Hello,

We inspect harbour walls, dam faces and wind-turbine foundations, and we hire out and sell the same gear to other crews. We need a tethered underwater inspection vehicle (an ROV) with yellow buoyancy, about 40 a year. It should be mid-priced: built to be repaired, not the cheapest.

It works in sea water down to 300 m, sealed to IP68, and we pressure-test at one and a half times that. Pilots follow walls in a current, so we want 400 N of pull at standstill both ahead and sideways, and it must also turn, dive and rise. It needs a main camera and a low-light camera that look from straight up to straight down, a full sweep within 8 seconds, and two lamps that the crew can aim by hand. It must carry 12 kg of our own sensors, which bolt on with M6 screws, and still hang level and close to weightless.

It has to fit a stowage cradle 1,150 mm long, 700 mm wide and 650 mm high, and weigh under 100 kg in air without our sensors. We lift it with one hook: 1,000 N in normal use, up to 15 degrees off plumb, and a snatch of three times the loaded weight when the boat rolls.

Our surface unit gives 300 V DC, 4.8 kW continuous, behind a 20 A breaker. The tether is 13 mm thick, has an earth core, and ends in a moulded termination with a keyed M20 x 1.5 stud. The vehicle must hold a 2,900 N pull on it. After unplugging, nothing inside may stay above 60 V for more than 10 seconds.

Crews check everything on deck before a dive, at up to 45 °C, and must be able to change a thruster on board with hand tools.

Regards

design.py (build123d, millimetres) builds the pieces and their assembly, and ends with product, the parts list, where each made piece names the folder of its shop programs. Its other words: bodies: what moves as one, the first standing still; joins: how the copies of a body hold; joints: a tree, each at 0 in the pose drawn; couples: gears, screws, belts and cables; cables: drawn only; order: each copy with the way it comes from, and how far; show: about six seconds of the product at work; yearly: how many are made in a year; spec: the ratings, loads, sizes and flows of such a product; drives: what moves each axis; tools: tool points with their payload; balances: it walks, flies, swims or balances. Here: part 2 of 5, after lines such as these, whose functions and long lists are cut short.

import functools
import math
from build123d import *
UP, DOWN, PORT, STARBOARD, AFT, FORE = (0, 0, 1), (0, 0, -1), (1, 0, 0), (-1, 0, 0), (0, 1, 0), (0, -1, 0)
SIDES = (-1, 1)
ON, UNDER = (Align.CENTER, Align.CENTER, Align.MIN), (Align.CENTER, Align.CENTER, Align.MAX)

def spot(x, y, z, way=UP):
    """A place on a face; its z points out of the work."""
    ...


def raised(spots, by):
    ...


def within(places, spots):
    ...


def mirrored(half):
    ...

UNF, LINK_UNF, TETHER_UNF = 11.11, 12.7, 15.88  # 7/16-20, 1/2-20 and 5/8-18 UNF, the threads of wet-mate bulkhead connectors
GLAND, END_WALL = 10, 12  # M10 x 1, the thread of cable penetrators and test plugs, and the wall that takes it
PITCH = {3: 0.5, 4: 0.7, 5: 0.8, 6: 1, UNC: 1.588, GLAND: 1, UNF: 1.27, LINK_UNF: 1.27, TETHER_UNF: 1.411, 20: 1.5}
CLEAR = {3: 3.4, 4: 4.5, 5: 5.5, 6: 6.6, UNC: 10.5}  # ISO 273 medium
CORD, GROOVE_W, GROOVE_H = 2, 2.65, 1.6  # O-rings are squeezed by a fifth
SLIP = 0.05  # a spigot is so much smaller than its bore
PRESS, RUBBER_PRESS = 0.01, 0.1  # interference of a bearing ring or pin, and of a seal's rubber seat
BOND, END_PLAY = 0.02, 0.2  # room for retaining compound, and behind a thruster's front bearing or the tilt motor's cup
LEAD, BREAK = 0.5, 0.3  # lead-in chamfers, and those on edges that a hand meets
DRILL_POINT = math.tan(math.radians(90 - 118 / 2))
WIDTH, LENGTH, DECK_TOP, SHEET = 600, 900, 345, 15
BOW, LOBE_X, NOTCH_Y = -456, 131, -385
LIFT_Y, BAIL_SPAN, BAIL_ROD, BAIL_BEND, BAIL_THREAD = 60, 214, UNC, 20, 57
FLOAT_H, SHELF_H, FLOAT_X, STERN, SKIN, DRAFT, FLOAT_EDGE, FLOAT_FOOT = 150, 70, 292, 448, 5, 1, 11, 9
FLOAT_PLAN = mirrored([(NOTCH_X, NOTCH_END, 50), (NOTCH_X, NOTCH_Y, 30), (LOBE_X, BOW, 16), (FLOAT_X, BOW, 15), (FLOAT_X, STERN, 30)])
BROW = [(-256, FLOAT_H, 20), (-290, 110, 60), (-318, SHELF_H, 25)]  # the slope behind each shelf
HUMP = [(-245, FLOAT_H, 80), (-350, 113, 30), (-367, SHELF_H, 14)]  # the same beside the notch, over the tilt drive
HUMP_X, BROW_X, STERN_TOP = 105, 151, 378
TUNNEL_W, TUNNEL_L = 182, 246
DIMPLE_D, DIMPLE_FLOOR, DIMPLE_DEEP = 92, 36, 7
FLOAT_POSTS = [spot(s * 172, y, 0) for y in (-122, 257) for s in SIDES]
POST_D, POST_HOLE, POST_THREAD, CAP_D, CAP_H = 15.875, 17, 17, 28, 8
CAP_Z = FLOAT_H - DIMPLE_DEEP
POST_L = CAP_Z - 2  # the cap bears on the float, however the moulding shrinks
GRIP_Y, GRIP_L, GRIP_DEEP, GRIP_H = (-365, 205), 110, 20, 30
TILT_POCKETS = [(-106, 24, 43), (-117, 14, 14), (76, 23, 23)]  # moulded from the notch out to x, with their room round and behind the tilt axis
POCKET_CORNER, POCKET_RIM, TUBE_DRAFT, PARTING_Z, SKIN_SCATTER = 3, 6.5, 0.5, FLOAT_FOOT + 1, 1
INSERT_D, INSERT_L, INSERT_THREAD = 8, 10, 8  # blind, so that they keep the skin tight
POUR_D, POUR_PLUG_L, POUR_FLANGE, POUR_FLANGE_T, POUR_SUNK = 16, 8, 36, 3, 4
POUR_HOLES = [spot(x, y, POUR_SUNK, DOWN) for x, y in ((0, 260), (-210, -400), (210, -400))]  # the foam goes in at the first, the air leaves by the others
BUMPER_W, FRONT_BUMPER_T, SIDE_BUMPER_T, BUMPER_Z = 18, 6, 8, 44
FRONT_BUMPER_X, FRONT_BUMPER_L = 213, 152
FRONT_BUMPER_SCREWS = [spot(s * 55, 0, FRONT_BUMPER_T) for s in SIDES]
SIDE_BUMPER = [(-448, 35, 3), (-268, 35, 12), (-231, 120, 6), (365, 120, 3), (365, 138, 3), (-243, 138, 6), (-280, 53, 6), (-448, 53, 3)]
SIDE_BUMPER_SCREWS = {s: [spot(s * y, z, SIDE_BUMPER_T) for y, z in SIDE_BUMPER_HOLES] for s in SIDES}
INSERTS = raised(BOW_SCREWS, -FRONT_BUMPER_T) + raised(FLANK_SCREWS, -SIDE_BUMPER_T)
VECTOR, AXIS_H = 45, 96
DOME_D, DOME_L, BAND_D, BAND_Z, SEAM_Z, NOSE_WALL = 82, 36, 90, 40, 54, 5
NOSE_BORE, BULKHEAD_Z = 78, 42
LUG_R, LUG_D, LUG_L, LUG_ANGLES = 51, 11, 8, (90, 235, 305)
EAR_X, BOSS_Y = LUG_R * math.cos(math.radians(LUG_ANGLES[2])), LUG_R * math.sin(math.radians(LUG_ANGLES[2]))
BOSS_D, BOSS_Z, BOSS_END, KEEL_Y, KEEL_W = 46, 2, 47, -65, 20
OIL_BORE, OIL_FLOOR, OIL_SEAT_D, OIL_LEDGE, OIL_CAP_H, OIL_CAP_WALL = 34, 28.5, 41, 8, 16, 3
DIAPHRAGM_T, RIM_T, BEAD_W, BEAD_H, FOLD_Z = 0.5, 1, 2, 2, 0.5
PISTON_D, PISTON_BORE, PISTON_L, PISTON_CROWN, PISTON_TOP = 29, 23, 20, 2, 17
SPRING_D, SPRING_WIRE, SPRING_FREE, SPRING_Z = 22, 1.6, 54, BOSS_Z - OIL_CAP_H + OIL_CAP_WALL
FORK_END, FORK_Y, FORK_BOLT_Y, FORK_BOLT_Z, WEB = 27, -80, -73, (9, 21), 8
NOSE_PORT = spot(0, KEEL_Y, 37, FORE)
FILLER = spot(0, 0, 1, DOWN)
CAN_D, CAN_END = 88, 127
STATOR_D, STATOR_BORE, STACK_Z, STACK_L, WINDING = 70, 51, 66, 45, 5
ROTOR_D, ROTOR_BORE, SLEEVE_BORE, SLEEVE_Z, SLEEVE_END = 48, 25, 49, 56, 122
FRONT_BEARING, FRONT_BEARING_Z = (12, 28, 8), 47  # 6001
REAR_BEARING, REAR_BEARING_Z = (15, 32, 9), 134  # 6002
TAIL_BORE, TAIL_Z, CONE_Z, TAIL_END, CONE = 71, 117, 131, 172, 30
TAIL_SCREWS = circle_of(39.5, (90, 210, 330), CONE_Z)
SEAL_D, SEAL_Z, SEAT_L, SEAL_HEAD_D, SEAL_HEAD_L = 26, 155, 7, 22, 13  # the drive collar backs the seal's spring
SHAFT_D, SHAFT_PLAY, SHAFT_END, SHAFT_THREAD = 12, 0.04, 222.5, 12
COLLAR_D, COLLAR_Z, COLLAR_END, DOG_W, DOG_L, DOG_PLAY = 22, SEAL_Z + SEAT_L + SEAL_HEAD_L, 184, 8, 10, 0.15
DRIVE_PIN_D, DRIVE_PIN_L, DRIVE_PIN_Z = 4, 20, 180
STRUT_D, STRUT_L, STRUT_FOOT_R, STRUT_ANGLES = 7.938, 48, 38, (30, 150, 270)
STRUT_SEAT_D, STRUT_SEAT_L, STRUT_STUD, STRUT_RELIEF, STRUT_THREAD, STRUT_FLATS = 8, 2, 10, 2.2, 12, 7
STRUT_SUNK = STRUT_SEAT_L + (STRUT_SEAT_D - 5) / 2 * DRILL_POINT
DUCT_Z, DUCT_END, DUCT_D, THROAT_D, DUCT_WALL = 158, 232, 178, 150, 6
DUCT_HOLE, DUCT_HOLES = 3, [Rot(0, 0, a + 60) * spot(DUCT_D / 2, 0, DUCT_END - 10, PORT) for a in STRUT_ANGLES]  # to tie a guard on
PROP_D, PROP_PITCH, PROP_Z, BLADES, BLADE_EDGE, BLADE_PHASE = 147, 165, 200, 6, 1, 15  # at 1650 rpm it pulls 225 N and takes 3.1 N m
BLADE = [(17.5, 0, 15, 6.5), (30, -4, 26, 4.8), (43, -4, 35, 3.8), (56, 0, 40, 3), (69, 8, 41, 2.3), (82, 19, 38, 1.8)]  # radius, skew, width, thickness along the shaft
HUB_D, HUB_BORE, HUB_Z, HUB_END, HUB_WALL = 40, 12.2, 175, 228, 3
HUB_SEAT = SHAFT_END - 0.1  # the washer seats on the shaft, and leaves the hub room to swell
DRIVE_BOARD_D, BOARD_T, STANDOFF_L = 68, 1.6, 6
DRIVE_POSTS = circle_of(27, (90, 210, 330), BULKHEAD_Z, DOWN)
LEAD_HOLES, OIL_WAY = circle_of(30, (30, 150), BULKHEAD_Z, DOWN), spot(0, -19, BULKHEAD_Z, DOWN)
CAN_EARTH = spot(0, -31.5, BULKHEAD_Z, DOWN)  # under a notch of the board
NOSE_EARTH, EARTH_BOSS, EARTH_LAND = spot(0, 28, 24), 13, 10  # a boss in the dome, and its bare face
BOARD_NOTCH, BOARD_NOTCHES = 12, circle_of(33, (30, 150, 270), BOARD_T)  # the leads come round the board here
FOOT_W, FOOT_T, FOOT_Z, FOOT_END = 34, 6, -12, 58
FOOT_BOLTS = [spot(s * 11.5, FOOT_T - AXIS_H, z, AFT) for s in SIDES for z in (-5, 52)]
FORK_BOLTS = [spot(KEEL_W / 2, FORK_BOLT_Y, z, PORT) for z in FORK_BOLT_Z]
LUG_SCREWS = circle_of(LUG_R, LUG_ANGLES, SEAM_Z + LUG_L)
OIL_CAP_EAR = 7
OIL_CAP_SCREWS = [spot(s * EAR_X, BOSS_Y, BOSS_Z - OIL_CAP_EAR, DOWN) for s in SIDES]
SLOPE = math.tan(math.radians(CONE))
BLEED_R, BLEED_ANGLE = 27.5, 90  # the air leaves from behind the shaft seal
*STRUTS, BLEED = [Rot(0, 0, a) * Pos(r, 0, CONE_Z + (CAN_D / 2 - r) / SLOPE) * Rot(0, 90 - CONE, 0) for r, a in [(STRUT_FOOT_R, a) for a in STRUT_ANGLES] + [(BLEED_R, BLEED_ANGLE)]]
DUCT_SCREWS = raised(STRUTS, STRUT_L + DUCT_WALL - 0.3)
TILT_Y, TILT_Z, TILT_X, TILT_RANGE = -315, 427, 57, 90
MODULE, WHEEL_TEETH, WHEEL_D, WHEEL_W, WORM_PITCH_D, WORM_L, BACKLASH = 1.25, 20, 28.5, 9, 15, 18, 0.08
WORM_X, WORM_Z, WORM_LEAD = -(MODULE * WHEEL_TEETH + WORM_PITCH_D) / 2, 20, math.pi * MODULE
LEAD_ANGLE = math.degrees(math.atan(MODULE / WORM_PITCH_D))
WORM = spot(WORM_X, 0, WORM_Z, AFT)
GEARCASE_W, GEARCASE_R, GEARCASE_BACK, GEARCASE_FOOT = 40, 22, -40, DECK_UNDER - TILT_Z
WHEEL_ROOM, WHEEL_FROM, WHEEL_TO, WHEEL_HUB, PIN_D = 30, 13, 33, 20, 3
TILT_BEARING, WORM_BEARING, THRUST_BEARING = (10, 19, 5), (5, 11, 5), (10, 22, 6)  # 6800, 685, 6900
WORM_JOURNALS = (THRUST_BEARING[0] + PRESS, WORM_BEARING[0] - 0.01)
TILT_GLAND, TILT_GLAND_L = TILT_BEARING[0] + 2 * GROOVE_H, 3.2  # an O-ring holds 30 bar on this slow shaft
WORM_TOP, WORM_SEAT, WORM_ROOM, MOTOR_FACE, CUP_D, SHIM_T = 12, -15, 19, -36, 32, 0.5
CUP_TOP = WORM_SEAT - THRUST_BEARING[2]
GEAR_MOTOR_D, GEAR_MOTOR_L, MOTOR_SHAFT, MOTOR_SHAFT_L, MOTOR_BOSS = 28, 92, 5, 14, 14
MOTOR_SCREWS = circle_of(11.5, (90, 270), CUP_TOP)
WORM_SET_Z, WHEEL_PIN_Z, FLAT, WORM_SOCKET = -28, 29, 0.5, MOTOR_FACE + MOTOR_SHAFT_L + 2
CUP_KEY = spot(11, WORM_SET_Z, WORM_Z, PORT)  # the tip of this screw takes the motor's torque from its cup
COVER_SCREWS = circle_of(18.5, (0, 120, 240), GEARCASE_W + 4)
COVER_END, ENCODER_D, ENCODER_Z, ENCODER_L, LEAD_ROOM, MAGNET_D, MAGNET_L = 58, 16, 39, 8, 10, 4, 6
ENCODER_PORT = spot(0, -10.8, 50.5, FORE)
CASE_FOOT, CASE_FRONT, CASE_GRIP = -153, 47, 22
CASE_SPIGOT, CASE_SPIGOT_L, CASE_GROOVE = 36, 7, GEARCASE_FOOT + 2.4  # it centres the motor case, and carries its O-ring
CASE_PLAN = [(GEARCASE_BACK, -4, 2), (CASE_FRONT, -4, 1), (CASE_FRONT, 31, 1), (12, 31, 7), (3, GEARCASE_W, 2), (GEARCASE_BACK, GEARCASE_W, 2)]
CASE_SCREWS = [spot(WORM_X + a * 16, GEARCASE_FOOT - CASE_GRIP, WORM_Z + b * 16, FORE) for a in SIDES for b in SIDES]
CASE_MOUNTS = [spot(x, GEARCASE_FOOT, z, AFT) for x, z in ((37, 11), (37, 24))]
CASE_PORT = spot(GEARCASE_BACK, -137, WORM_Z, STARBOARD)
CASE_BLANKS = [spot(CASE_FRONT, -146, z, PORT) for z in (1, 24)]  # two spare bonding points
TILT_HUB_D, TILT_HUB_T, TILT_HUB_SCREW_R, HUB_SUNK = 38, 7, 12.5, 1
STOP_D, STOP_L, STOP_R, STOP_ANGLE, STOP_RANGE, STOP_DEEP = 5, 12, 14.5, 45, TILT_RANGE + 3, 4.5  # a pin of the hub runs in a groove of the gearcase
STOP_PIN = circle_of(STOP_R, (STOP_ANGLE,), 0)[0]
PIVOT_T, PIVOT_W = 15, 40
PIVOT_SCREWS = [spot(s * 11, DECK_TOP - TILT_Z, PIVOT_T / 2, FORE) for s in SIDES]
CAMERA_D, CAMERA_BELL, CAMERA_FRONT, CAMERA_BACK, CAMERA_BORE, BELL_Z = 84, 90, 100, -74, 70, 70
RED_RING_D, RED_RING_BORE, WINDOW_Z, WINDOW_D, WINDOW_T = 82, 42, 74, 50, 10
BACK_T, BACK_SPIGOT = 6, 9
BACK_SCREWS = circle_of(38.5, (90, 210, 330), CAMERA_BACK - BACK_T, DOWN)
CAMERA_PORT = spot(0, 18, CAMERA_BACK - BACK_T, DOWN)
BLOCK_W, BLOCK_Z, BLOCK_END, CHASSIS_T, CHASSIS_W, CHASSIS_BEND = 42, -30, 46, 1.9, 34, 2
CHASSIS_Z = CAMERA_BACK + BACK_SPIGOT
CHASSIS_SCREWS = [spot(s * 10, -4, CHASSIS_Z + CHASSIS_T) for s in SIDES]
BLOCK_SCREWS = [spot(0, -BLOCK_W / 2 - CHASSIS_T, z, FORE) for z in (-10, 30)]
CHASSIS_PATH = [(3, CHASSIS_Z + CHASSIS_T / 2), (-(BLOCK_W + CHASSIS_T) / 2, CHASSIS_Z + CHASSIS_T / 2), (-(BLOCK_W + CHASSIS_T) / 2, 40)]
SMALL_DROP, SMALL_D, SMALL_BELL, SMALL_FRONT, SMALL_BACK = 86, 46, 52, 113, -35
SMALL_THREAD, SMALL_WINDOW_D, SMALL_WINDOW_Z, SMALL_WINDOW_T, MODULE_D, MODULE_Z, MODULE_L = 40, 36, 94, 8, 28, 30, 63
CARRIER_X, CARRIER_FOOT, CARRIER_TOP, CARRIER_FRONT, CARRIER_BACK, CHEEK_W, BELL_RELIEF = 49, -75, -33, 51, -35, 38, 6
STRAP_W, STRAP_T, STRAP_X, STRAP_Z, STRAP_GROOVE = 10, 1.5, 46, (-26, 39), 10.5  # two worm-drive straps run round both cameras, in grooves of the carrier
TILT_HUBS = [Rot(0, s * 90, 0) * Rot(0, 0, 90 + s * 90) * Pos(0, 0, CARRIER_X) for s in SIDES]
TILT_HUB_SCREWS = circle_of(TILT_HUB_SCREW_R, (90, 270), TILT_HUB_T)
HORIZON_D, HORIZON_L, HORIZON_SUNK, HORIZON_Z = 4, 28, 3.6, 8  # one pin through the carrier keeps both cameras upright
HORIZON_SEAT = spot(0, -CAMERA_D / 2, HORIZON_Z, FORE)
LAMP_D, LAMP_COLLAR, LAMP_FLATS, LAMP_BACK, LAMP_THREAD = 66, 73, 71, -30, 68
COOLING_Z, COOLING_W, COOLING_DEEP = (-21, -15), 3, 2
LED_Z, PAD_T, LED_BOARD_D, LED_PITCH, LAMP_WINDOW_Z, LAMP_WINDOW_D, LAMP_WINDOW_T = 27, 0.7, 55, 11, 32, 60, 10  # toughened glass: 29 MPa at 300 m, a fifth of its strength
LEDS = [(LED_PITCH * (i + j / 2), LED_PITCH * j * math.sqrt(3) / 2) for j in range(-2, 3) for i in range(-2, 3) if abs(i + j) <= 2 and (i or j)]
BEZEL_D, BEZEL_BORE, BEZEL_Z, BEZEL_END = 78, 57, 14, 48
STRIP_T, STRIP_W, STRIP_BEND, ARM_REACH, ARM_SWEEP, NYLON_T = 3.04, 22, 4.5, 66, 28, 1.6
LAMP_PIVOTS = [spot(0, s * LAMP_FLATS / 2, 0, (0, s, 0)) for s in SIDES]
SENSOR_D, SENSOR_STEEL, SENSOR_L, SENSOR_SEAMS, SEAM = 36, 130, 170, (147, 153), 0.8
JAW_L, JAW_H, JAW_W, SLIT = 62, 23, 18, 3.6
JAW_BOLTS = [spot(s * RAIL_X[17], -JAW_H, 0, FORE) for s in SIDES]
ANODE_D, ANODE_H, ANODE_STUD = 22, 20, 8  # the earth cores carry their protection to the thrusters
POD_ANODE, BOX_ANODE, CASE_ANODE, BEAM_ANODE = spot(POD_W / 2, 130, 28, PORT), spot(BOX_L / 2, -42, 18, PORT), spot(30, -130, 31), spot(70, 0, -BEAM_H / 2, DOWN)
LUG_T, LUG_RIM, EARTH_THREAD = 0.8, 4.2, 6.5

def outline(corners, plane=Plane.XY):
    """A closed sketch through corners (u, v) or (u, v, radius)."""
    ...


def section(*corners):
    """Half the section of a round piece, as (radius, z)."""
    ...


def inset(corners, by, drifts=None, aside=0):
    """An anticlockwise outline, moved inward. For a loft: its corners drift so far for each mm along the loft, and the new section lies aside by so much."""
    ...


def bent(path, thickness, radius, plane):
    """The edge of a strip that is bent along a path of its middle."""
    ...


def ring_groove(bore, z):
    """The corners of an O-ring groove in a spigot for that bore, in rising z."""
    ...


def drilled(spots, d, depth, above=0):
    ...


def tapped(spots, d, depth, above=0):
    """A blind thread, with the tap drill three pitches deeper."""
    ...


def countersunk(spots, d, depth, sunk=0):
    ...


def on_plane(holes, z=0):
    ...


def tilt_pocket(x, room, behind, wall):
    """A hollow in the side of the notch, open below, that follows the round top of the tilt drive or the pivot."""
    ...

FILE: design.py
@functools.cache
def float_body(wall=0):
    """The float's outside, or the room that lies a wall inside it."""
    lean = wall * (1 + math.tan(math.radians(DRAFT)))

    def profile(side, angle):
        """The section from the hump (0) to the brow (pi)."""
        hump, rate = (1 + math.cos(angle)) / 2, math.sin(angle) * math.pi / 2 / (BROW_X - HUMP_X)
        bow = [tuple(a + (b - a) * hump for a, b in zip(low, high)) for low, high in zip(BROW, HUMP)]
        drifts = [((high[0] - low[0]) * rate, (high[1] - low[1]) * rate) for low, high in zip(BROW, HUMP)]
        aside = wall * math.sin(math.atan(-0.6 * drifts[-1][0]))
        corners = inset([(BOW - 40, SHELF_H), (BOW - 40, -40), (STERN + 70, -40), (STERN_TOP, FLOAT_H, 20), *bow], wall, [(0, 0)] * 4 + drifts, 1.1 * aside)
        return outline(corners, Plane.YZ.offset(side * (HUMP_X + (BROW_X - HUMP_X) * angle / math.pi - aside)))

    with BuildPart() as crown:
        extrude(profile(-1, 0), 2 * HUMP_X)
        for s in SIDES:
            loft([profile(s, math.pi * k / 6) for k in range(7)])
            extrude(profile(s, math.pi), s * (WIDTH / 2 - BROW_X))
    with BuildPart() as body:
        extrude(outline(inset(FLOAT_PLAN, lean), Plane.XY.offset(wall)), FLOAT_H + 10, taper=DRAFT)
        add(crown.part, mode=Mode.INTERSECT)
        with BuildSketch(Plane((0, LIFT_Y, FLOAT_H + 1))):
            grow = 2 * (wall + FLOAT_H * math.tan(math.radians(DRAFT)))
            SlotOverall(TUNNEL_L + grow, TUNNEL_W + grow, rotation=90)
        extrude(amount=-FLOAT_H - 2, taper=DRAFT, mode=Mode.SUBTRACT)
        tops = {e for f in body.faces() if f.normal_at().Z > 0.05 for e in f.edges()}
        fillet([e for f in body.faces() if abs(f.normal_at().Z) < 0.05 for e in f.edges() if e in tops], FLOAT_EDGE - wall)
        with BuildPart(mode=Mode.PRIVATE) as grips:
            with Locations(*[(s * FLOAT_X, y, 0) for s in SIDES for y in GRIP_Y]):
                Box(2 * (GRIP_DEEP + wall), GRIP_L + 2 * wall, 2 * (GRIP_H + wall))
            fillet(grips.edges(), 8 + wall)
        add(grips.part, mode=Mode.SUBTRACT)
        rims = {e for f in body.faces() if abs(f.center().X) > FLOAT_X - wall - 2 for e in f.edges() if e.bounding_box().max.Z < GRIP_H + wall + 1}
        fillet(rims | set(body.faces().sort_by(Axis.Z)[0].edges()), FLOAT_FOOT - wall)
        with Locations(*raised(POUR_HOLES, -wall)):
            Cone(POUR_FLANGE / 2 + 3, POUR_FLANGE + 9, 2 * POUR_SUNK, align=ON, mode=Mode.SUBTRACT)
        floor, step = CAP_Z - wall, TILT_POCKETS[0][0] - wall
        *bore, lip = [(POST_HOLE / 2 + wall + abs(z - PARTING_Z) * math.tan(math.radians(TUBE_DRAFT)), z) for z in (-1, PARTING_Z, floor)]
        with BuildPart(mode=Mode.PRIVATE) as tube:
            revolve(section((0, -1), *bore, (*lip, 2), (DIMPLE_FLOOR / 2, floor), (DIMPLE_D - DIMPLE_FLOOR / 2, floor + 2 * DIMPLE_DEEP), (0, floor + 2 * DIMPLE_DEEP)), Axis.Z)
        with BuildPart(mode=Mode.PRIVATE) as hollows:
            add([tilt_pocket(*pocket, wall) for pocket in TILT_POCKETS])
            fillet(hollows.edges().filter_by(lambda e: abs(e.center().X - step) < 0.01 and e.is_interior), POCKET_RIM - wall)
            with Locations(*FLOAT_POSTS):
                add(tube.part)  # from each dimple, the skin runs through as a tube round the post
        add(hollows.part, mode=Mode.SUBTRACT)
        fillet(body.edges(Select.NEW).filter_by_position(Axis.Z, -1, CAP_Z - 1), POCKET_RIM - wall)
    return body.part


def make_float_skin():
    with BuildPart() as skin:
        add(float_body())
        add(float_body(SKIN), mode=Mode.SUBTRACT)
        drilled(INSERTS, INSERT_D, SKIN + 0.5, above=1)
        drilled(POUR_HOLES, POUR_D, SKIN + 0.5)
    return skin.part


def make_float_core():
    """Closed-cell foam fills the skin, and bears the sea's pressure through it."""
    with BuildPart() as core:
        add(float_body(SKIN + SKIN_SCATTER))  # drawn to the thickest that the skin may come out
        drilled(INSERTS, INSERT_D, INSERT_L)
        drilled(POUR_HOLES, POUR_D, POUR_PLUG_L)
    return core.part


def make_pour_plug():
    """Its flange is spin-welded to the skin, in a dish of the underside."""
    r = POUR_D / 2 - 0.1
    with BuildPart() as bung:
        revolve(section((0, -POUR_PLUG_L), (r - 1, -POUR_PLUG_L), (r, 2 - POUR_PLUG_L), (r, 0), (POUR_FLANGE / 2, 0), (POUR_FLANGE / 2, POUR_FLANGE_T), (0, POUR_FLANGE_T)), Axis.Z)
    return bung.part


def make_float_post():
    r = POST_D / 2
    with BuildPart() as post:
        revolve(section((0, 0), (r - LEAD, 0), (r, LEAD), (r, POST_L - 1), (r - 1, POST_L), (0, POST_L)), Axis.Z)
        tapped([spot(0, 0, 0, DOWN), spot(0, 0, POST_L)], 6, POST_THREAD)
    return post.part


def make_float_cap():
    with BuildPart() as cap:
        revolve(section((0, 0), (CAP_D / 2, 0), (CAP_D / 2, CAP_H, 2), (0, CAP_H)), Axis.Z)
        countersunk([spot(0, 0, CAP_H)], 6, CAP_H)
    return cap.part


def make_front_bumper():
    with BuildPart() as bumper:
        with BuildSketch():
            RectangleRounded(FRONT_BUMPER_L, BUMPER_W, 1.5)
        extrude(amount=FRONT_BUMPER_T)
        countersunk(FRONT_BUMPER_SCREWS, 5, FRONT_BUMPER_T)
    return bumper.part


def make_port_bumper():
    with BuildPart() as bumper:
        extrude(outline(SIDE_BUMPER), SIDE_BUMPER_T)
        countersunk(SIDE_BUMPER_SCREWS[1], 5, SIDE_BUMPER_T)
    return bumper.part


def make_starboard_bumper():
    with BuildPart() as bumper:
        add(make_port_bumper())
        mirror(about=Plane.YZ, mode=Mode.REPLACE)
    return bumper.part


# ---- Thruster
def oil_flange(z):
    """The lozenge of the compensator's boss and cap."""
    reach = math.acos((BOSS_D - LUG_D) / 2 / EAR_X)
    with BuildSketch(Plane((0, BOSS_Y, z))) as sketch:
        Circle(BOSS_D / 2)
        with Locations((-EAR_X, 0), (EAR_X, 0)):
            Circle(LUG_D / 2)
        boss, ear = (BOSS_D / 2 * math.cos(reach), BOSS_D / 2 * math.sin(reach)), (EAR_X + LUG_D / 2 * math.cos(reach), LUG_D / 2 * math.sin(reach))
        Polygon(*mirrored([(boss[0], -boss[1]), (ear[0], -ear[1]), ear, boss]), align=None)
    return sketch.sketch


def lugged(d, z, blend):
    """A ring's outline with the three lugs that join nose and can."""
    with BuildSketch(Plane.XY.offset(z)) as sketch:
        Circle(d / 2)
        with Locations(*[Rot(0, 0, a) * Pos(LUG_R - 6, 0) for a in LUG_ANGLES]):
            SlotCenterToCenter(12, LUG_D)
        fillet([v for v in sketch.vertices() if abs(math.hypot(v.X, v.Y) - d / 2) < 0.01 and abs(v.Y) > 1], blend)
    return sketch.sketch


def nose_casting(stock=0):
    """The nose as it is cast, with stock on its three joint faces."""
    with BuildPart() as casting:
        revolve(section((0, 0), (DOME_D / 2, 0, DOME_L - 1), (DOME_D / 2, DOME_L), (BAND_D / 2 - 0.5, BAND_Z), (0, BAND_Z)), Axis.Z)
        extrude(lugged(BAND_D, BAND_Z, 2), SEAM_Z - BAND_Z + stock)
        extrude(oil_flange(BOSS_Z - stock), BAND_Z - BOSS_Z + stock)
        keel = [(BOSS_Y, BOSS_Z - stock), (FORK_Y, BOSS_Z - stock), (FORK_Y, FORK_END, 5), (KEEL_Y - stock, FORK_END), (KEEL_Y - stock, BOSS_END), (BOSS_Y, BOSS_END)]
        extrude(outline(keel, Plane.YZ), KEEL_W / 2, both=True)
        room, roof = DOME_D / 2 - NOSE_WALL, NOSE_WALL + 2
        with BuildPart(mode=Mode.SUBTRACT):
            revolve(section((0, roof), (room, roof, DOME_L - roof), (room, SEAM_Z + stock), (0, SEAM_Z + stock)), Axis.Z)
            with Locations(NOSE_EARTH * Pos(0, 0, 1)):
                Cylinder(EARTH_BOSS / 2, DOME_L, align=UNDER, mode=Mode.SUBTRACT)
                Box(EARTH_BOSS, EARTH_BOSS, DOME_L, align=(Align.CENTER, Align.MIN, Align.MAX), mode=Mode.SUBTRACT)
    return casting.part


def make_nose():
    with BuildPart() as nose:
        add(nose_casting())
        revolve(section((0, BULKHEAD_Z - 0.5), (NOSE_BORE / 2, BULKHEAD_Z - 0.5), (NOSE_BORE / 2, SEAM_Z - 1), (NOSE_BORE / 2 + 1, SEAM_Z), (0, SEAM_Z)), Axis.Z, mode=Mode.SUBTRACT)
        for d, to in ((OIL_SEAT_D, OIL_LEDGE), (OIL_BORE, OIL_FLOOR)):
            drilled([spot(0, BOSS_Y, BOSS_Z, DOWN)], d, to - BOSS_Z)
        with Locations((0, KEEL_Y, 0)):
            Box(WEB + SLIP, 20, 2 * FORK_END + 2, align=(Align.CENTER, Align.MAX, Align.CENTER), mode=Mode.SUBTRACT)
        drilled(raised([FILLER], 2), 13, 2)
        drilled([FILLER], 6, 8)
        drilled([NOSE_PORT], UNF, 14)
        drilled([NOSE_PORT], 9.8, 32)
        drilled(FORK_BOLTS, CLEAR[5], KEEL_W)
        tapped(raised(LUG_SCREWS, -LUG_L) + raised(OIL_CAP_SCREWS, -OIL_CAP_EAR), 4, 10)
        drilled(raised([NOSE_EARTH], 2), EARTH_LAND, 2)
        tapped([NOSE_EARTH], 4, EARTH_THREAD)
    return nose.part


def can_section(flange):
    """The can as it is turned, with a round flange of that radius."""
    spigot, seat = (NOSE_BORE - SLIP) / 2, (FRONT_BEARING[1] + BOND) / 2
    return section((0, BULKHEAD_Z), (spigot - LEAD, BULKHEAD_Z), (spigot, BULKHEAD_Z + LEAD), *ring_groove(NOSE_BORE, BULKHEAD_Z + 4), (spigot, SEAM_Z),
                   (flange, SEAM_Z), (flange, SEAM_Z + LUG_L), (CAN_D / 2, SEAM_Z + LUG_L), (CAN_D / 2, CAN_END),
                   (TAIL_BORE / 2 + LEAD, CAN_END), (TAIL_BORE / 2, CAN_END - 1), (TAIL_BORE / 2, TAIL_Z - 0.5), ((STATOR_D + SLIP) / 2, TAIL_Z - 1.5),
                   ((STATOR_D + SLIP) / 2, STACK_Z), (STATOR_D / 2 - 1, STACK_Z), (STATOR_D / 2 - 1, STACK_Z - WINDING - 1), (STATOR_BORE / 2, STACK_Z - WINDING - 1),
                   (STATOR_BORE / 2, SLEEVE_Z), (seat + LEAD, SLEEVE_Z), (seat, SLEEVE_Z - LEAD), (seat, FRONT_BEARING_Z - END_PLAY), (seat - 2, FRONT_BEARING_Z - END_PLAY),
                   (seat - 2, FRONT_BEARING_Z - 1), (0, FRONT_BEARING_Z - 1))


def make_motor_can():
    with BuildPart() as can:
        extrude(lugged(BAND_D, SEAM_Z, 5), LUG_L)
        drilled([spot(0, 0, SEAM_Z + LUG_L)], NOSE_BORE + 4, LUG_L)
        revolve(can_section(BAND_D / 2 - 0.5), Axis.Z)
        drilled(LUG_SCREWS, CLEAR[4], LUG_L)
        drilled(LEAD_HOLES, 5, STACK_Z - WINDING - 1 - BULKHEAD_Z)
        drilled([OIL_WAY], 5, SLEEVE_Z - BULKHEAD_Z)  # the compensator's pressure reaches the shaft seal, so that it weeps outward
        tapped([CAN_EARTH], 4, EARTH_THREAD)
        tapped(DRIVE_POSTS + raised(TAIL_SCREWS, CAN_END - CONE_Z), 3, 7)
    return can.part


def tail_section():
    spigot, seat, shoulder = (TAIL_BORE - SLIP) / 2, (REAR_BEARING[1] + BOND) / 2, REAR_BEARING_Z + REAR_BEARING[2]
    return section((STATOR_BORE / 2 + LEAD, TAIL_Z), (spigot - LEAD, TAIL_Z), (spigot, TAIL_Z + LEAD), *ring_groove(TAIL_BORE, TAIL_Z + 3), (spigot, CAN_END),
                   (CAN_D / 2, CAN_END), (CAN_D / 2, CONE_Z), (CAN_D / 2 - (TAIL_END - CONE_Z) * SLOPE, TAIL_END),
                   (SEAL_D / 2 + LEAD, TAIL_END), (SEAL_D / 2, TAIL_END - 1), (SEAL_D / 2, SEAL_Z), (SHAFT_D / 2 + 1, SEAL_Z), (SHAFT_D / 2 + 1, shoulder + 2),
                   (seat - 2, shoulder + 2), (seat - 2, shoulder), (seat, shoulder), (seat, REAR_BEARING_Z - LEAD), (seat + LEAD, REAR_BEARING_Z - 1),
                   (seat + LEAD, SLEEVE_END), (STATOR_BORE / 2, SLEEVE_END), (STATOR_BORE / 2, TAIL_Z + LEAD))


def make_tail_cone():
    with BuildPart() as tail:
        revolve(tail_section(), Axis.Z)
        drilled(TAIL_SCREWS, CLEAR[3], CONE_Z - CAN_END)
        drilled(raised(TAIL_SCREWS, 20), 6.5, 20)
        drilled(STRUTS, STRUT_SEAT_D, STRUT_SEAT_L, above=1)
        with Locations(*raised(STRUTS, -STRUT_SEAT_L)):
            Cone(2.5, STRUT_SEAT_D / 2, STRUT_SUNK - STRUT_SEAT_L, align=UNDER, mode=Mode.SUBTRACT)
        tapped(raised(STRUTS, -STRUT_SUNK), 5, STRUT_STUD + 1.5)
        countersunk([BLEED], 4, 1)
        drilled([BLEED], 4, 10)
        drilled([BLEED], 4 - PITCH[4], BLEED_R)
    return tail.part


def make_barrier_sleeve():
    """Keeps the rotor's swirl and wear away from the windings; the oil has the same pressure on both sides."""
    with BuildPart() as sleeve:
        r = (STATOR_BORE - SLIP) / 2
        revolve(section((SLEEVE_BORE / 2, SLEEVE_Z), (r - 0.3, SLEEVE_Z), (r, SLEEVE_Z + 0.3), (r, SLEEVE_END - 0.3), (r - 0.3, SLEEVE_END), (SLEEVE_BORE / 2, SLEEVE_END)), Axis.Z)
    return sleeve.part


def shaft_section():
    r, seat, pilot, journal = (SHAFT_D - SHAFT_PLAY) / 2, (ROTOR_BORE - SHAFT_PLAY) / 2, (FRONT_BEARING[0] + PRESS) / 2, (REAR_BEARING[0] + PRESS) / 2
    front, collar, rear = FRONT_BEARING_Z + FRONT_BEARING[2], STACK_Z + STACK_L + 2, REAR_BEARING_Z + REAR_BEARING[2] + 1
    return section((0, FRONT_BEARING_Z), (r - LEAD, FRONT_BEARING_Z), (pilot, FRONT_BEARING_Z + LEAD), (pilot, front), (r + 2, front), (r + 2, STACK_Z - 4),
                   (seat - 1, STACK_Z - 4), (seat, STACK_Z - 3), (seat, collar), (14, collar), (14, collar + 3), (journal + 2, collar + 3),
                   (journal + 2, REAR_BEARING_Z), (journal, REAR_BEARING_Z), (journal, rear - LEAD), (journal - LEAD, rear), (r, rear),
                   (r, SHAFT_END - 1.5), (r - LEAD, SHAFT_END), (0, SHAFT_END))


def make_propeller_shaft():
    with BuildPart() as shaft:
        revolve(shaft_section(), Axis.Z)
        tapped([spot(0, 0, SHAFT_END)], 5, SHAFT_THREAD)
        drilled([spot(SHAFT_D / 2, 0, DRIVE_PIN_Z, PORT)], DRIVE_PIN_D, SHAFT_D)
    return shaft.part


def collar_section():
    bore, r, tip = SHAFT_D / 2, COLLAR_D / 2, COLLAR_END + DOG_L
    return section((bore, COLLAR_Z), (r, COLLAR_Z), (r, tip - LEAD), (r - LEAD, tip), (bore, tip))


def make_drive_collar():
    with BuildPart() as collar:
        revolve(collar_section(), Axis.Z)
        with Locations(*[(0, s * (COLLAR_D + DOG_W) / 2, COLLAR_END) for s in SIDES]):
            Box(COLLAR_D, COLLAR_D, DOG_L, align=ON, mode=Mode.SUBTRACT)
        drilled([spot(COLLAR_D / 2, 0, DRIVE_PIN_Z, PORT)], DRIVE_PIN_D, COLLAR_D)
    return collar.part


def dog_slot():
    half = (DOG_W + DOG_PLAY) / 2
    with BuildPart() as slot:
        extrude(outline(mirrored([(half + LEAD, COLLAR_END), (half + 0.1, COLLAR_END + LEAD), (half, COLLAR_END + DOG_L + 1, 0.8)]), Plane.YZ), COLLAR_D / 2, both=True)
    return slot.part


def blade_chord(radius, skew, width):
    """The plane of a blade's section, with its origin on the helix, and how far the chord rises from there to the trailing edge."""
    middle = Rot(0, 0, skew) * spot(radius, 0, PROP_Z + PROP_PITCH * skew / 360, PORT)
    return Plane(middle), PROP_PITCH * math.atan(width / 2 / radius) / math.tau


def blade_section(radius, skew, width, thick):
    plane, rise = blade_chord(radius, skew, width)
    with BuildSketch(plane) as sketch:
        with BuildLine():
            for s in SIDES:
                ThreePointArc((-width / 2, s * BLADE_EDGE / 2 - rise), (0, s * thick / 2), (width / 2, s * BLADE_EDGE / 2 + rise))
                Line((s * width / 2, s * rise - BLADE_EDGE / 2), (s * width / 2, s * rise + BLADE_EDGE / 2))
        make_face()
    return sketch.sketch


@functools.cache
def make_right_propeller():
    """Six sickle blades of one pitch; all five thrusters take the same right-handed moulding."""
    bore, r = HUB_BORE / 2, HUB_D / 2
    with BuildPart() as blade:
        loft([blade_section(*row) for row in BLADE])
        Cylinder(PROP_D / 2, 2 * DUCT_END, rotation=(0, 0, 180), mode=Mode.INTERSECT)
    with BuildPart() as propeller:
        revolve(section((bore, COLLAR_END), (10.1, COLLAR_END), (10.6, HUB_END - HUB_WALL, 1), (r - HUB_WALL - 0.8, HUB_END - HUB_WALL, 1), (r - HUB_WALL - 0.2, HUB_Z), (r - 0.4, HUB_Z),
                        (r, PROP_Z), (r - 0.5, HUB_END, 4), (8.1, HUB_END), (8, HUB_SEAT), (bore, HUB_SEAT)), Axis.Z)
        with PolarLocations(0, BLADES, start_angle=BLADE_PHASE):
            add(blade.part)
        add(dog_slot(), mode=Mode.SUBTRACT)
    return propeller.part


def duct_section():
    """Flared at both ends, to pull both ways; the struts stand square on the inlet's flare."""
    tip = (STRUTS[0] * Pos(0, 0, STRUT_L)).position
    flare = lambda z: math.hypot(tip.X, tip.Y) + (tip.Z - z) * SLOPE
    throat_z = DUCT_Z + (flare(DUCT_Z) - THROAT_D / 2) / SLOPE
    across = DUCT_WALL / math.cos(math.radians(CONE))
    rim_z = DUCT_Z + (flare(DUCT_Z) + across - DUCT_D / 2) / SLOPE
    return section((flare(DUCT_Z), DUCT_Z, 2), (DUCT_D / 2, DUCT_Z, 2), (DUCT_D / 2, rim_z), (THROAT_D / 2 + across, throat_z, 8),
                   (THROAT_D / 2 + across, DUCT_END - 32, 60), (DUCT_D / 2, DUCT_END - 5, 10), (DUCT_D / 2, DUCT_END, 2),
                   (DUCT_D / 2 - 5, DUCT_END, 2), (THROAT_D / 2, DUCT_END - 19, 20), (THROAT_D / 2, throat_z, 12))


def make_duct():
    with BuildPart() as duct:
        revolve(duct_section(), Axis.Z)
        countersunk(DUCT_SCREWS, 4, DUCT_WALL + 1)
        drilled(DUCT_HOLES, DUCT_HOLE, 2 * DUCT_WALL)
    return duct.part


def strut_section():
    r, foot, tip, neck = STRUT_D / 2, -STRUT_SUNK - STRUT_STUD, STRUT_L - 0.08, -STRUT_SUNK - STRUT_RELIEF
    return section((0, foot), (2, foot), (2.5, foot + LEAD), (2.5, neck), (1.95, neck), (1.95, -STRUT_SUNK), (2.5, -STRUT_SUNK),
                   (r, (r - 2.5) * DRILL_POINT - STRUT_SUNK), (r, tip), (0, tip))


def make_strut():
    """Screwed down to its coned shoulder in a socket of the tail cone, it stands by itself: 100 N on the duct's rim bend it by 0.1, at 80 MPa."""
    with BuildPart() as strut:
        revolve(strut_section(), Axis.Z)
        tapped([spot(0, 0, STRUT_L)], 4, STRUT_THREAD)
        with Locations(*[(s * STRUT_FLATS, 0, STRUT_L / 2) for s in SIDES]):
            Box(STRUT_FLATS, STRUT_D, 8, mode=Mode.SUBTRACT)  # for a spanner
    return strut.part

def make_oil_cap():
    """Its spigot squeezes the diaphragm's rim on the nose's ledge, and hooks behind the bead."""
    inside, spigot = [spot(0, BOSS_Y, OIL_LEDGE)], OIL_SEAT_D / 2 - 0.1
    with BuildPart() as cap:
        with Locations((0, BOSS_Y, BOSS_Z)):
            Cylinder(BOSS_D / 2 - 0.5, OIL_CAP_H, align=UNDER)
            Cylinder(spigot, OIL_LEDGE - 0.8 * BEAD_H - BOSS_Z, align=ON)
            Cylinder(spigot - BEAD_W, OIL_LEDGE - 0.8 * RIM_T - BOSS_Z, align=ON)
        fillet(cap.edges().sort_by(Axis.Z)[0], 3)
        extrude(oil_flange(BOSS_Z), -OIL_CAP_EAR)
        drilled(inside, OIL_BORE, OIL_LEDGE - SPRING_Z)
        drilled(inside, 2, 2 * OIL_CAP_H)  # lets the sea reach the diaphragm, and a wire feel how far in the piston stands
        drilled(OIL_CAP_SCREWS, CLEAR[4], OIL_CAP_EAR)
    return cap.part


def make_oil_piston():
    """Floats between spring and oil, which locks it; drawn as filled, at 20 C."""
    r, bore, foot, crown = PISTON_D / 2, PISTON_BORE / 2, PISTON_TOP - PISTON_L, PISTON_TOP - PISTON_CROWN
    with BuildPart() as piston:
        revolve(section((bore, foot), (r - LEAD, foot), (r, foot + LEAD), (r, PISTON_TOP, 1.5), (0, PISTON_TOP), (0, crown), (bore, crown)), Axis.Z)
    return piston.part


def make_pedestal():
    with BuildPart() as pedestal:
        with BuildSketch(Plane(spot(0, -AXIS_H, (FOOT_Z + FOOT_END) / 2, AFT))):
            RectangleRounded(FOOT_W, FOOT_END - FOOT_Z, 3)
        extrude(amount=FOOT_T)
        with BuildSketch(Plane(spot(0, -AXIS_H, (FOOT_Z + 4 + FORK_END) / 2, AFT))):
            RectangleRounded(WEB, FORK_END - FOOT_Z - 4, 1)
        extrude(amount=AXIS_H + KEEL_Y)  # bears on the floor of the nose's fork, so that thrust can't rock it
        chamfer(pedestal.faces().sort_by(Axis.Y)[-1].edges(), 0.4)
        drilled(FOOT_BOLTS, CLEAR[5], FOOT_T)
        drilled(FORK_BOLTS, CLEAR[5], KEEL_W)
    return pedestal.part


def make_drive_board():
    """Its plugs face the nose; its power module lies underneath, on the sea-cooled bulkhead."""
    with BuildPart() as board:
        Cylinder(DRIVE_BOARD_D / 2, BOARD_T, align=ON)
        drilled(on_plane([(p.position.X, p.position.Y) for p in DRIVE_POSTS], BOARD_T), 3.2, BOARD_T)
        drilled(BOARD_NOTCHES, BOARD_NOTCH, BOARD_T)
    return board.part


# ---- Tilt drive
def make_gearcase():
    with BuildPart() as case:
        extrude(outline([(GEARCASE_BACK, GEARCASE_FOOT), (GEARCASE_R, GEARCASE_FOOT), (GEARCASE_R, GEARCASE_R, GEARCASE_R), (GEARCASE_BACK, GEARCASE_R, 5)]), GEARCASE_W)
        outboard, below = [spot(0, 0, GEARCASE_W)], [spot(WORM_X, GEARCASE_FOOT, WORM_Z, FORE)]
        drilled(outboard, WHEEL_ROOM, GEARCASE_W - WHEEL_FROM)
        drilled(outboard, TILT_BEARING[1] - PRESS, GEARCASE_W - WHEEL_FROM + TILT_BEARING[2])
        drilled(outboard, 16, GEARCASE_W - WHEEL_FROM + TILT_BEARING[2] + 1)
        drilled(outboard, TILT_BEARING[0] + 0.2, GEARCASE_W)
        drilled([spot(0, 0, 0, DOWN)], TILT_GLAND, TILT_GLAND_L)
        for d, to in ((CASE_SPIGOT, GEARCASE_FOOT + CASE_SPIGOT_L + LEAD), (CUP_D, CUP_TOP), (THRUST_BEARING[1], WORM_SEAT), (WORM_ROOM, WORM_TOP),
                      (WORM_BEARING[1] - PRESS, WORM_TOP + WORM_BEARING[2] + SHIM_T)):
            drilled(below, d, to - GEARCASE_FOOT)
        mouths = [e for f in (case.faces().sort_by(Axis.Z)[0], case.faces().sort_by(Axis.Z)[-1], case.faces().sort_by(Axis.Y)[0]) for w in f.inner_wires() for e in w.edges()]
        chamfer(mouths, LEAD)
        tapped(raised(COVER_SCREWS, -4), 3, 7)
        tapped(raised(CASE_SCREWS, -CASE_GRIP), 3, 9)
        drilled(raised([CUP_KEY], GEARCASE_R), 11, GEARCASE_R)
        drilled([CUP_KEY], 5, 20)
        with BuildSketch():
            with BuildLine(mode=Mode.PRIVATE):
                swing = CenterArc((0, 0), STOP_R, STOP_ANGLE - STOP_RANGE, 2 * STOP_RANGE)
            SlotArc(swing, STOP_D + 0.5)
        extrude(amount=STOP_DEEP, mode=Mode.SUBTRACT)
    return case.part


def cover_section():
    spigot, seat, flange = (WHEEL_ROOM - SLIP) / 2, (TILT_BEARING[1] - PRESS) / 2, GEARCASE_W + 4
    return section((seat + LEAD, WHEEL_TO), (spigot - LEAD, WHEEL_TO), (spigot, WHEEL_TO + LEAD), *ring_groove(WHEEL_ROOM, WHEEL_TO + 2.5), (spigot, GEARCASE_W),
                   (GEARCASE_R, GEARCASE_W), (GEARCASE_R, flange), (12, flange), (12, COVER_END, 2), (0, COVER_END), (0, COVER_END - 4),
                   (LEAD_ROOM / 2, COVER_END - 4), (LEAD_ROOM / 2, ENCODER_Z + ENCODER_L), (ENCODER_D / 2, ENCODER_Z + ENCODER_L),
                   (ENCODER_D / 2, WHEEL_TO + TILT_BEARING[2]), (seat, WHEEL_TO + TILT_BEARING[2]), (seat, WHEEL_TO + LEAD))


def make_gear_cover():
    with BuildPart() as cover:
        revolve(cover_section(), Axis.Z)
        drilled(COVER_SCREWS, CLEAR[3], 4)
        drilled(raised([ENCODER_PORT], 2), 10, 2)
        drilled([ENCODER_PORT], 6, 8)
    return cover.part


def make_motor_case():
    r, top = (CASE_SPIGOT - SLIP) / 2, GEARCASE_FOOT + CASE_SPIGOT_L
    with BuildPart() as spigot:
        revolve(section((0, GEARCASE_FOOT), (r, GEARCASE_FOOT), *ring_groove(CASE_SPIGOT, CASE_GROOVE), (r, top), (0, top)), Axis.Z)
    with BuildPart() as case:
        extrude(outline(CASE_PLAN, Plane.XZ.offset(-GEARCASE_FOOT)), GEARCASE_FOOT - CASE_FOOT)
        with Locations((CASE_FRONT, 0, 10)):
            Box(6, -4 * CASE_FOOT, 7, mode=Mode.SUBTRACT)  # groove for a cable tie
        with Locations(WORM):
            add(spigot.part)
        drilled(raised([WORM], top), GEAR_MOTOR_D + 1, top - CASE_FOOT - 7)
        drilled(CASE_SCREWS, CLEAR[3], CASE_GRIP)
        drilled(raised(CASE_SCREWS, 40), 6, 40)
        tapped(CASE_MOUNTS, 5, 12)
        tapped(CASE_BLANKS, 4, 7)
        tapped([CASE_ANODE], 6, ANODE_STUD + 1.5)
        drilled([CASE_PORT], GLAND, 10)
    return case.part


def cup_section():
    r, foot = (CUP_D - SLIP) / 2, GEARCASE_FOOT + CASE_SPIGOT_L + END_PLAY
    return section((GEAR_MOTOR_D / 2 + 0.2, foot), (r, foot), (r, CUP_TOP - LEAD), (r - LEAD, CUP_TOP), (MOTOR_BOSS / 2 + 1, CUP_TOP), (MOTOR_BOSS / 2, CUP_TOP - 1),
                   (MOTOR_BOSS / 2, MOTOR_FACE), (GEAR_MOTOR_D / 2 + 0.2, MOTOR_FACE))


def make_motor_cup():
    """Carries the gear motor and backs the worm's lower bearing. It is a little shorter than its bore, so that the motor case always shuts."""
    with BuildPart() as cup:
        revolve(cup_section(), Axis.Z)
        countersunk(MOTOR_SCREWS, 3, CUP_TOP - MOTOR_FACE)
        drilled([spot(CUP_D / 2, 0, WORM_SET_Z, PORT)], 5.2, CUP_D / 2)  # first for the key of the worm's set screw, then for the tip of the cup screw
    return cup.part


def worm_section(stock=0):
    """The lower bearing takes its thrust both ways; the upper journal slides into its bearing. stock: what is left on both journals for grinding."""
    tip, root = WORM_PITCH_D / 2 + MODULE, WORM_PITCH_D / 2 - 1.25 * MODULE - 0.25
    low, high = [d / 2 + stock for d in WORM_JOURNALS]
    foot, top, shoulder = MOTOR_FACE + 3, WORM_TOP + WORM_BEARING[2] - 0.5, WORM_BEARING[0] / 2 + 0.8
    return section((MOTOR_SHAFT / 2, foot), (low - LEAD, foot), (low, foot + LEAD), (low, WORM_SEAT), (root, WORM_SEAT), (root, -WORM_L / 2, 0.5), (tip, -WORM_L / 2),
                   (tip, WORM_L / 2), (shoulder, WORM_L / 2, 0.5), (shoulder, WORM_TOP), (high, WORM_TOP), (high, top - 0.3), (high - 0.3, top), (0, top),
                   (0, WORM_SOCKET), (MOTOR_SHAFT / 2, WORM_SOCKET))


def make_worm():
    flank = math.tan(math.radians(20))
    half = lambda r: WORM_LEAD / 4 + BACKLASH / 2 + (r - WORM_PITCH_D / 2) * flank
    root, over = WORM_PITCH_D / 2 - 1.25 * MODULE, WORM_PITCH_D / 2 + 1.2 * MODULE
    with BuildPart() as gap:
        with BuildLine():
            path = Helix(WORM_LEAD, WORM_LEAD, WORM_PITCH_D / 2)
        sweep(section((root, -half(root)), (over, -half(over)), (over, half(over)), (root, half(root))), path, is_frenet=True)
    with BuildPart() as worm:
        revolve(worm_section(), Axis.Z)
        for turn in range(-4, 4):
            add(Pos(0, 0, turn * WORM_LEAD) * gap.part, mode=Mode.SUBTRACT)
        drilled([spot(TILT_BEARING[0] / 2, 0, WORM_SET_Z, PORT)], 3, TILT_BEARING[0] / 2)
    return worm.part


def wheel_section():
    bore, rim = TILT_BEARING[0] / 2, WHEEL_D / 2
    with BuildSketch(Plane.XZ) as sketch:
        add(outline([(bore, WHEEL_FROM), (bore + 1.4, WHEEL_FROM), (bore + 1.4, WORM_Z - WHEEL_W / 2), (rim, WORM_Z - WHEEL_W / 2), (rim, WORM_Z + WHEEL_W / 2),
                     (WHEEL_HUB / 2, WORM_Z + WHEEL_W / 2), (WHEEL_HUB / 2, WHEEL_TO - 1), (bore + 1.4, WHEEL_TO - 1), (bore + 1.4, WHEEL_TO), (bore, WHEEL_TO)]))
        with Locations((-WORM_X, WORM_Z)):
            Circle(WORM_PITCH_D / 2 - MODULE, mode=Mode.SUBTRACT)  # throat
    return sketch.sketch


def wrap(aside):
    """How far the wheel's teeth rise round the worm, so far from their middle."""
    return math.hypot(WORM_PITCH_D / 2, aside) - WORM_PITCH_D / 2


def make_worm_wheel():
    pitch, angle = MODULE * WHEEL_TEETH / 2, math.radians(20)
    base = pitch * math.cos(angle)
    involute = lambda r: math.tan(a := math.acos(min(base / r, 1))) - a
    with BuildPart() as gap:
        for aside in [k * (WHEEL_W + 1) / 4 for k in range(-2, 3)]:
            root = pitch - 1.25 * MODULE + wrap(aside)
            half = lambda r: (WORM_LEAD / 2 + BACKLASH - 2 * wrap(aside) * math.tan(angle)) / (2 * pitch) + involute(r) - involute(pitch)
            radii = (root, base + wrap(aside), pitch + wrap(aside), pitch + 1.6 * MODULE)
            with BuildSketch(Plane.XY.offset(WORM_Z + aside).rotated((0, 0, math.degrees(aside * math.tan(math.radians(LEAD_ANGLE)) / pitch)))):
                with BuildLine():
                    low, high = [[(r * math.cos(half(r)), side * r * math.sin(half(r))) for r in radii] for side in SIDES]
                    ThreePointArc(*low[1:])
                    Polyline(low[3], (pitch + 2 * MODULE, 0), high[3])
                    ThreePointArc(*high[1:])
                    Polyline(high[1], high[0], low[0], low[1])
                make_face()
        loft()
    with BuildPart() as wheel:
        revolve(wheel_section(), Axis.Z)
        with PolarLocations(0, WHEEL_TEETH, start_angle=180 / WHEEL_TEETH):
            add(gap.part, mode=Mode.SUBTRACT)
        drilled([spot(WHEEL_HUB / 2, 0, WHEEL_PIN_Z, PORT)], PIN_D, WHEEL_HUB)
    return wheel.part


def tilt_shaft_section():
    r, start, end = TILT_BEARING[0] / 2 - 0.01, CARRIER_X - TILT_X - 4, ENCODER_Z - 1
    return section((0, start), (r - LEAD, start), (r, start + 1.5), (r, end - LEAD), (r - LEAD, end),
                   (MAGNET_D / 2, end), (MAGNET_D / 2, end - MAGNET_L), (0, end - MAGNET_L))


def make_tilt_shaft():
    with BuildPart() as shaft:
        revolve(tilt_shaft_section(), Axis.Z)
        drilled([spot(TILT_BEARING[0] / 2, 0, z, PORT) for z in (WHEEL_PIN_Z, CARRIER_X - TILT_X + TILT_HUB_T / 2)], PIN_D, TILT_BEARING[0])
    return shaft.part


def hub_section():
    bore = TILT_BEARING[0] / 2
    return section((bore, 0), (TILT_HUB_D / 2, 0), (TILT_HUB_D / 2, TILT_HUB_T - LEAD), (TILT_HUB_D / 2 - LEAD, TILT_HUB_T), (bore + LEAD, TILT_HUB_T), (bore, TILT_HUB_T - LEAD))


def make_tilt_hub():
    with BuildPart() as hub:
        revolve(hub_section(), Axis.Z)
        countersunk(TILT_HUB_SCREWS, 4, TILT_HUB_T, HUB_SUNK)
        drilled([spot(TILT_HUB_D / 2, 0, TILT_HUB_T / 2, PORT)], PIN_D, TILT_HUB_D)
        drilled(raised([STOP_PIN], TILT_HUB_T), STOP_D, TILT_HUB_T)
    return hub.part


def make_pivot_block():
    foot = DECK_TOP - TILT_Z
    with BuildPart() as block:
        extrude(outline(mirrored([(PIVOT_W / 2, foot), (PIVOT_W / 2, PIVOT_W / 2 - 2, 17)])), PIVOT_T)
        drilled([spot(0, 0, PIVOT_T)], FLANGED_BUSH_OD, PIVOT_T)
        tapped(PIVOT_SCREWS, 5, 17)
    return block.part


# ---- Cameras
def make_carrier():
    """A block with a seat for each camera, and two cheeks that rise to the hubs."""
    with BuildPart() as carrier:
        flank = [(CARRIER_FOOT, CARRIER_BACK), (CARRIER_TOP, CARRIER_BACK), (CARRIER_TOP, -CHEEK_W / 2), (CHEEK_W / 2, -CHEEK_W / 2, CHEEK_W / 2 - 1),
                 (CHEEK_W / 2, CHEEK_W / 2, CHEEK_W / 2 - 1), (CARRIER_TOP, CHEEK_W / 2), (CARRIER_TOP, CARRIER_FRONT), (CARRIER_FOOT, CARRIER_FRONT)]
        extrude(outline(flank, Plane.YZ), CARRIER_X, both=True)
        Hole(CAMERA_D / 2)
        with Locations((0, -SMALL_DROP)):
            Hole(SMALL_D / 2)
        drilled([spot(0, -SMALL_DROP, CARRIER_FRONT)], SMALL_BELL + 4, BELL_RELIEF)
        with Locations(*[spot(s * STRAP_X, CARRIER_TOP, z, (s, 0, 0)) for s in SIDES for z in STRAP_Z]):
            Box(-2 * CARRIER_FOOT, STRAP_GROOVE, CARRIER_X - STRAP_X, align=ON, mode=Mode.SUBTRACT)
        drilled(TILT_HUBS, TILT_BEARING[0] + 0.1, 4.5)
        drilled(raised(within(TILT_HUBS, TILT_HUB_SCREWS), -TILT_HUB_T), 4, 12)
        drilled([spot(0, -SMALL_DROP, HORIZON_Z, FORE)], HORIZON_D + 0.1, SMALL_DROP)
    return carrier.part


def make_sensor_clamp():
    """A slit collar round the depth sensor; the bolts that hold it to the rail draw it shut."""
    with BuildPart() as clamp:
        Box(JAW_L, 2 * JAW_H, JAW_W)
        fillet(clamp.edges().filter_by(Axis.Z), 2)
        Hole(SENSOR_D / 2)
        with Locations((JAW_L / 2, 0, 0)):
            Box(JAW_L, SLIT, JAW_W, mode=Mode.SUBTRACT)
        drilled(JAW_BOLTS, CLEAR[6], 2 * JAW_H)
    return clamp.part


def camera_section():
    bore, thread, seat = CAMERA_BORE / 2, RED_RING_D / 2, WINDOW_Z + WINDOW_T
    return section((bore + LEAD, CAMERA_BACK), (CAMERA_D / 2, CAMERA_BACK, BREAK), (CAMERA_D / 2, BELL_Z - 6), (CAMERA_BELL / 2, BELL_Z), (CAMERA_BELL / 2, CAMERA_FRONT, 1.5),
                   (thread + LEAD, CAMERA_FRONT), (thread, CAMERA_FRONT - LEAD), (thread, seat + 3), (thread + 0.3, seat + 3), (thread + 0.3, seat), (WINDOW_D / 2 + LEAD, seat), (WINDOW_D / 2, seat - 1),
                   (WINDOW_D / 2, WINDOW_Z), (16, WINDOW_Z), (16, WINDOW_Z - 10), (25, WINDOW_Z - 10), (25, BLOCK_END + 2), (bore - 1, BLOCK_END + 2),
                   (bore - 1, CAMERA_BACK + 12), (bore, CAMERA_BACK + 11), (bore, CAMERA_BACK + 1))


def make_camera_housing():
    with BuildPart() as housing:
        revolve(camera_section(), Axis.Z)
        tapped(raised(BACK_SCREWS, -BACK_T), 3, 7)
        drilled([HORIZON_SEAT], HORIZON_D + 0.1, HORIZON_SUNK)
    return housing.part


def make_red_ring():
    """M82 x 1, run in with a rubber lens wrench; it keeps the window in until the sea presses it home."""
    seat, face = WINDOW_Z + WINDOW_T, CAMERA_FRONT - 3
    with BuildPart() as ring:
        revolve(section((14, seat), (RED_RING_D / 2, seat), (RED_RING_D / 2, face), (RED_RING_BORE / 2, face), (RED_RING_BORE / 2 - 1, seat + 4), (14, seat + 1.5)), Axis.Z)
    return ring.part


def window(d, thick):
    r = (d - SLIP) / 2
    with BuildPart() as pane:
        revolve(section((0, 0), (r - LEAD, 0), (r, LEAD), *ring_groove(d, (thick - GROOVE_W) / 2), (r, thick), (0, thick)), Axis.Z)
    return pane.part


def make_camera_window():
    return window(WINDOW_D, WINDOW_T)


def make_small_window():
    return window(SMALL_WINDOW_D, SMALL_WINDOW_T)


def back_section():
    spigot, end = (CAMERA_BORE - SLIP) / 2, CAMERA_BACK - BACK_T
    return section((0, end), (CAMERA_D / 2 - LEAD, end), (CAMERA_D / 2, end + LEAD), (CAMERA_D / 2, CAMERA_BACK), (spigot, CAMERA_BACK),
                   *ring_groove(CAMERA_BORE, CAMERA_BACK + 3.5), (spigot, CHASSIS_Z - LEAD), (spigot - LEAD, CHASSIS_Z), (0, CHASSIS_Z))


def make_camera_back():
    with BuildPart() as back:
        revolve(back_section(), Axis.Z)
        drilled(BACK_SCREWS, CLEAR[3], BACK_T)
        drilled([CAMERA_PORT], GLAND, BACK_T + BACK_SPIGOT)
        tapped(raised(CHASSIS_SCREWS, -CHASSIS_T), 3, 7)
    return back.part


def make_camera_chassis():
    with BuildPart() as chassis:
        extrude(bent(CHASSIS_PATH, CHASSIS_T, CHASSIS_BEND, Plane.YZ), CHASSIS_W / 2, both=True)
        drilled(CHASSIS_SCREWS + BLOCK_SCREWS, CLEAR[3], CHASSIS_T)
    return chassis.part


def make_small_housing():
    thread, seat = SMALL_THREAD / 2, SMALL_WINDOW_Z + SMALL_WINDOW_T
    with BuildPart() as housing:
        revolve(section((GLAND / 2, SMALL_BACK), (SMALL_D / 2, SMALL_BACK, 3), (SMALL_D / 2, SMALL_FRONT - 30), (SMALL_BELL / 2, SMALL_FRONT - 26), (SMALL_BELL / 2, SMALL_FRONT, 3),
                        (thread + LEAD, SMALL_FRONT), (thread, SMALL_FRONT - LEAD), (thread, seat + 3), (thread + 0.3, seat + 3), (thread + 0.3, seat), (SMALL_WINDOW_D / 2 + LEAD, seat), (SMALL_WINDOW_D / 2, seat - 1),
                        (SMALL_WINDOW_D / 2, SMALL_WINDOW_Z), (MODULE_D / 2, SMALL_WINDOW_Z), (MODULE_D / 2, MODULE_Z), (11, MODULE_Z), (11, SMALL_BACK + END_WALL), (GLAND / 2, SMALL_BACK + END_WALL)), Axis.Z)
        drilled([spot(0, SMALL_D / 2, HORIZON_Z, AFT)], HORIZON_D + 0.1, HORIZON_SUNK)
    return housing.part


def make_window_ring():
    """M40 x 1, run in with a rubber lens wrench."""
    seat, face = SMALL_WINDOW_Z + SMALL_WINDOW_T, SMALL_FRONT - 1
    with BuildPart() as ring:
        revolve(section((15, seat), (SMALL_THREAD / 2, seat), (SMALL_THREAD / 2, face - LEAD), (SMALL_THREAD / 2 - LEAD, face), (17.5, face, LEAD), (15, seat + 2)), Axis.Z)
    return ring.part


# ---- Lamps
def lamp_section():
    r, thread, front = LAMP_D / 2, LAMP_THREAD / 2, LAMP_WINDOW_Z + LAMP_WINDOW_T
    bore, groove = LAMP_WINDOW_D / 2, LAMP_WINDOW_Z + (LAMP_WINDOW_T - GROOVE_W) / 2
    ribs = [corner for z in COOLING_Z for corner in ((r, z), (r - COOLING_DEEP, z), (r - COOLING_DEEP, z + COOLING_W), (r, z + COOLING_W))]
    return section((GLAND / 2, LAMP_BACK), (r, LAMP_BACK, 8), *ribs, (r, -9), (LAMP_COLLAR / 2, -9, LEAD), (LAMP_COLLAR / 2, 9, LEAD), (thread, 9), (thread, front - 15),
                   (r, front - 15), (r, front - 12), (thread, front - 12), (thread, front - 0.2), (bore + LEAD, front - 0.2), (bore, front - 1.2),
                   (bore, groove + GROOVE_W), (bore + GROOVE_H, groove + GROOVE_W), (bore + GROOVE_H, groove), (bore, groove),
                   (bore, LAMP_WINDOW_Z), (LED_BOARD_D / 2 + 0.2, LAMP_WINDOW_Z), (LED_BOARD_D / 2 + 0.2, LED_Z - PAD_T), (11, LED_Z - PAD_T),
                   (11, LAMP_BACK + END_WALL), (GLAND / 2, LAMP_BACK + END_WALL))


def make_lamp_housing():
    with BuildPart() as housing:
        revolve(lamp_section(), Axis.Z)
        with Locations(*LAMP_PIVOTS):
            Box(30, 30, 5, align=ON, mode=Mode.SUBTRACT)  # flats for the friction washers
        tapped(LAMP_PIVOTS, 6, 13)
    return housing.part


def make_lamp_bezel():
    """M68 x 1."""
    thread, lip = LAMP_THREAD / 2, LAMP_WINDOW_Z + LAMP_WINDOW_T
    with BuildPart() as bezel:
        revolve(section((thread + 0.3, BEZEL_Z), (LAMP_COLLAR / 2, BEZEL_Z), (LAMP_COLLAR / 2, lip - 7), (BEZEL_D / 2, lip - 4), (BEZEL_D / 2, BEZEL_END, 5), (BEZEL_BORE / 2 + 2, BEZEL_END, 1.5),
                        (BEZEL_BORE / 2, lip + 1), (BEZEL_BORE / 2, lip), (thread + 0.3, lip), (thread + 0.3, lip - 3), (thread, lip - 3), (thread, lip - 12), (thread + 0.3, lip - 12)), Axis.Z)
    return bezel.part


def make_led_board():
    with BuildPart() as board:
        Cylinder(LED_BOARD_D / 2, BOARD_T, align=ON)
    return board.part


def make_reflector():
    thick = LAMP_WINDOW_Z - LED_Z - BOARD_T
    with BuildPart() as reflector:
        Cylinder(LED_BOARD_D / 2, thick, align=ON)
        cups = on_plane(LEDS + [(0, 0)], thick)
        drilled(cups, 6.5, thick)
        with Locations(*cups):
            Cone(3.25, 4.75, 1.5, align=UNDER, mode=Mode.SUBTRACT)
    return reflector.part


def lamp_arm_plan(x):
    """One arm seen from above, from x out: square to the bend, then swept aft to the pivot."""
    half = STRIP_W / 2
    return [(x, half), (22, half, 10), (ARM_REACH + half, half - ARM_SWEEP - 2, 9), (ARM_REACH + half, -half - ARM_SWEEP, 9), (ARM_REACH - 6, -half - ARM_SWEEP, 9), (17, -half, 6), (x, -half)]
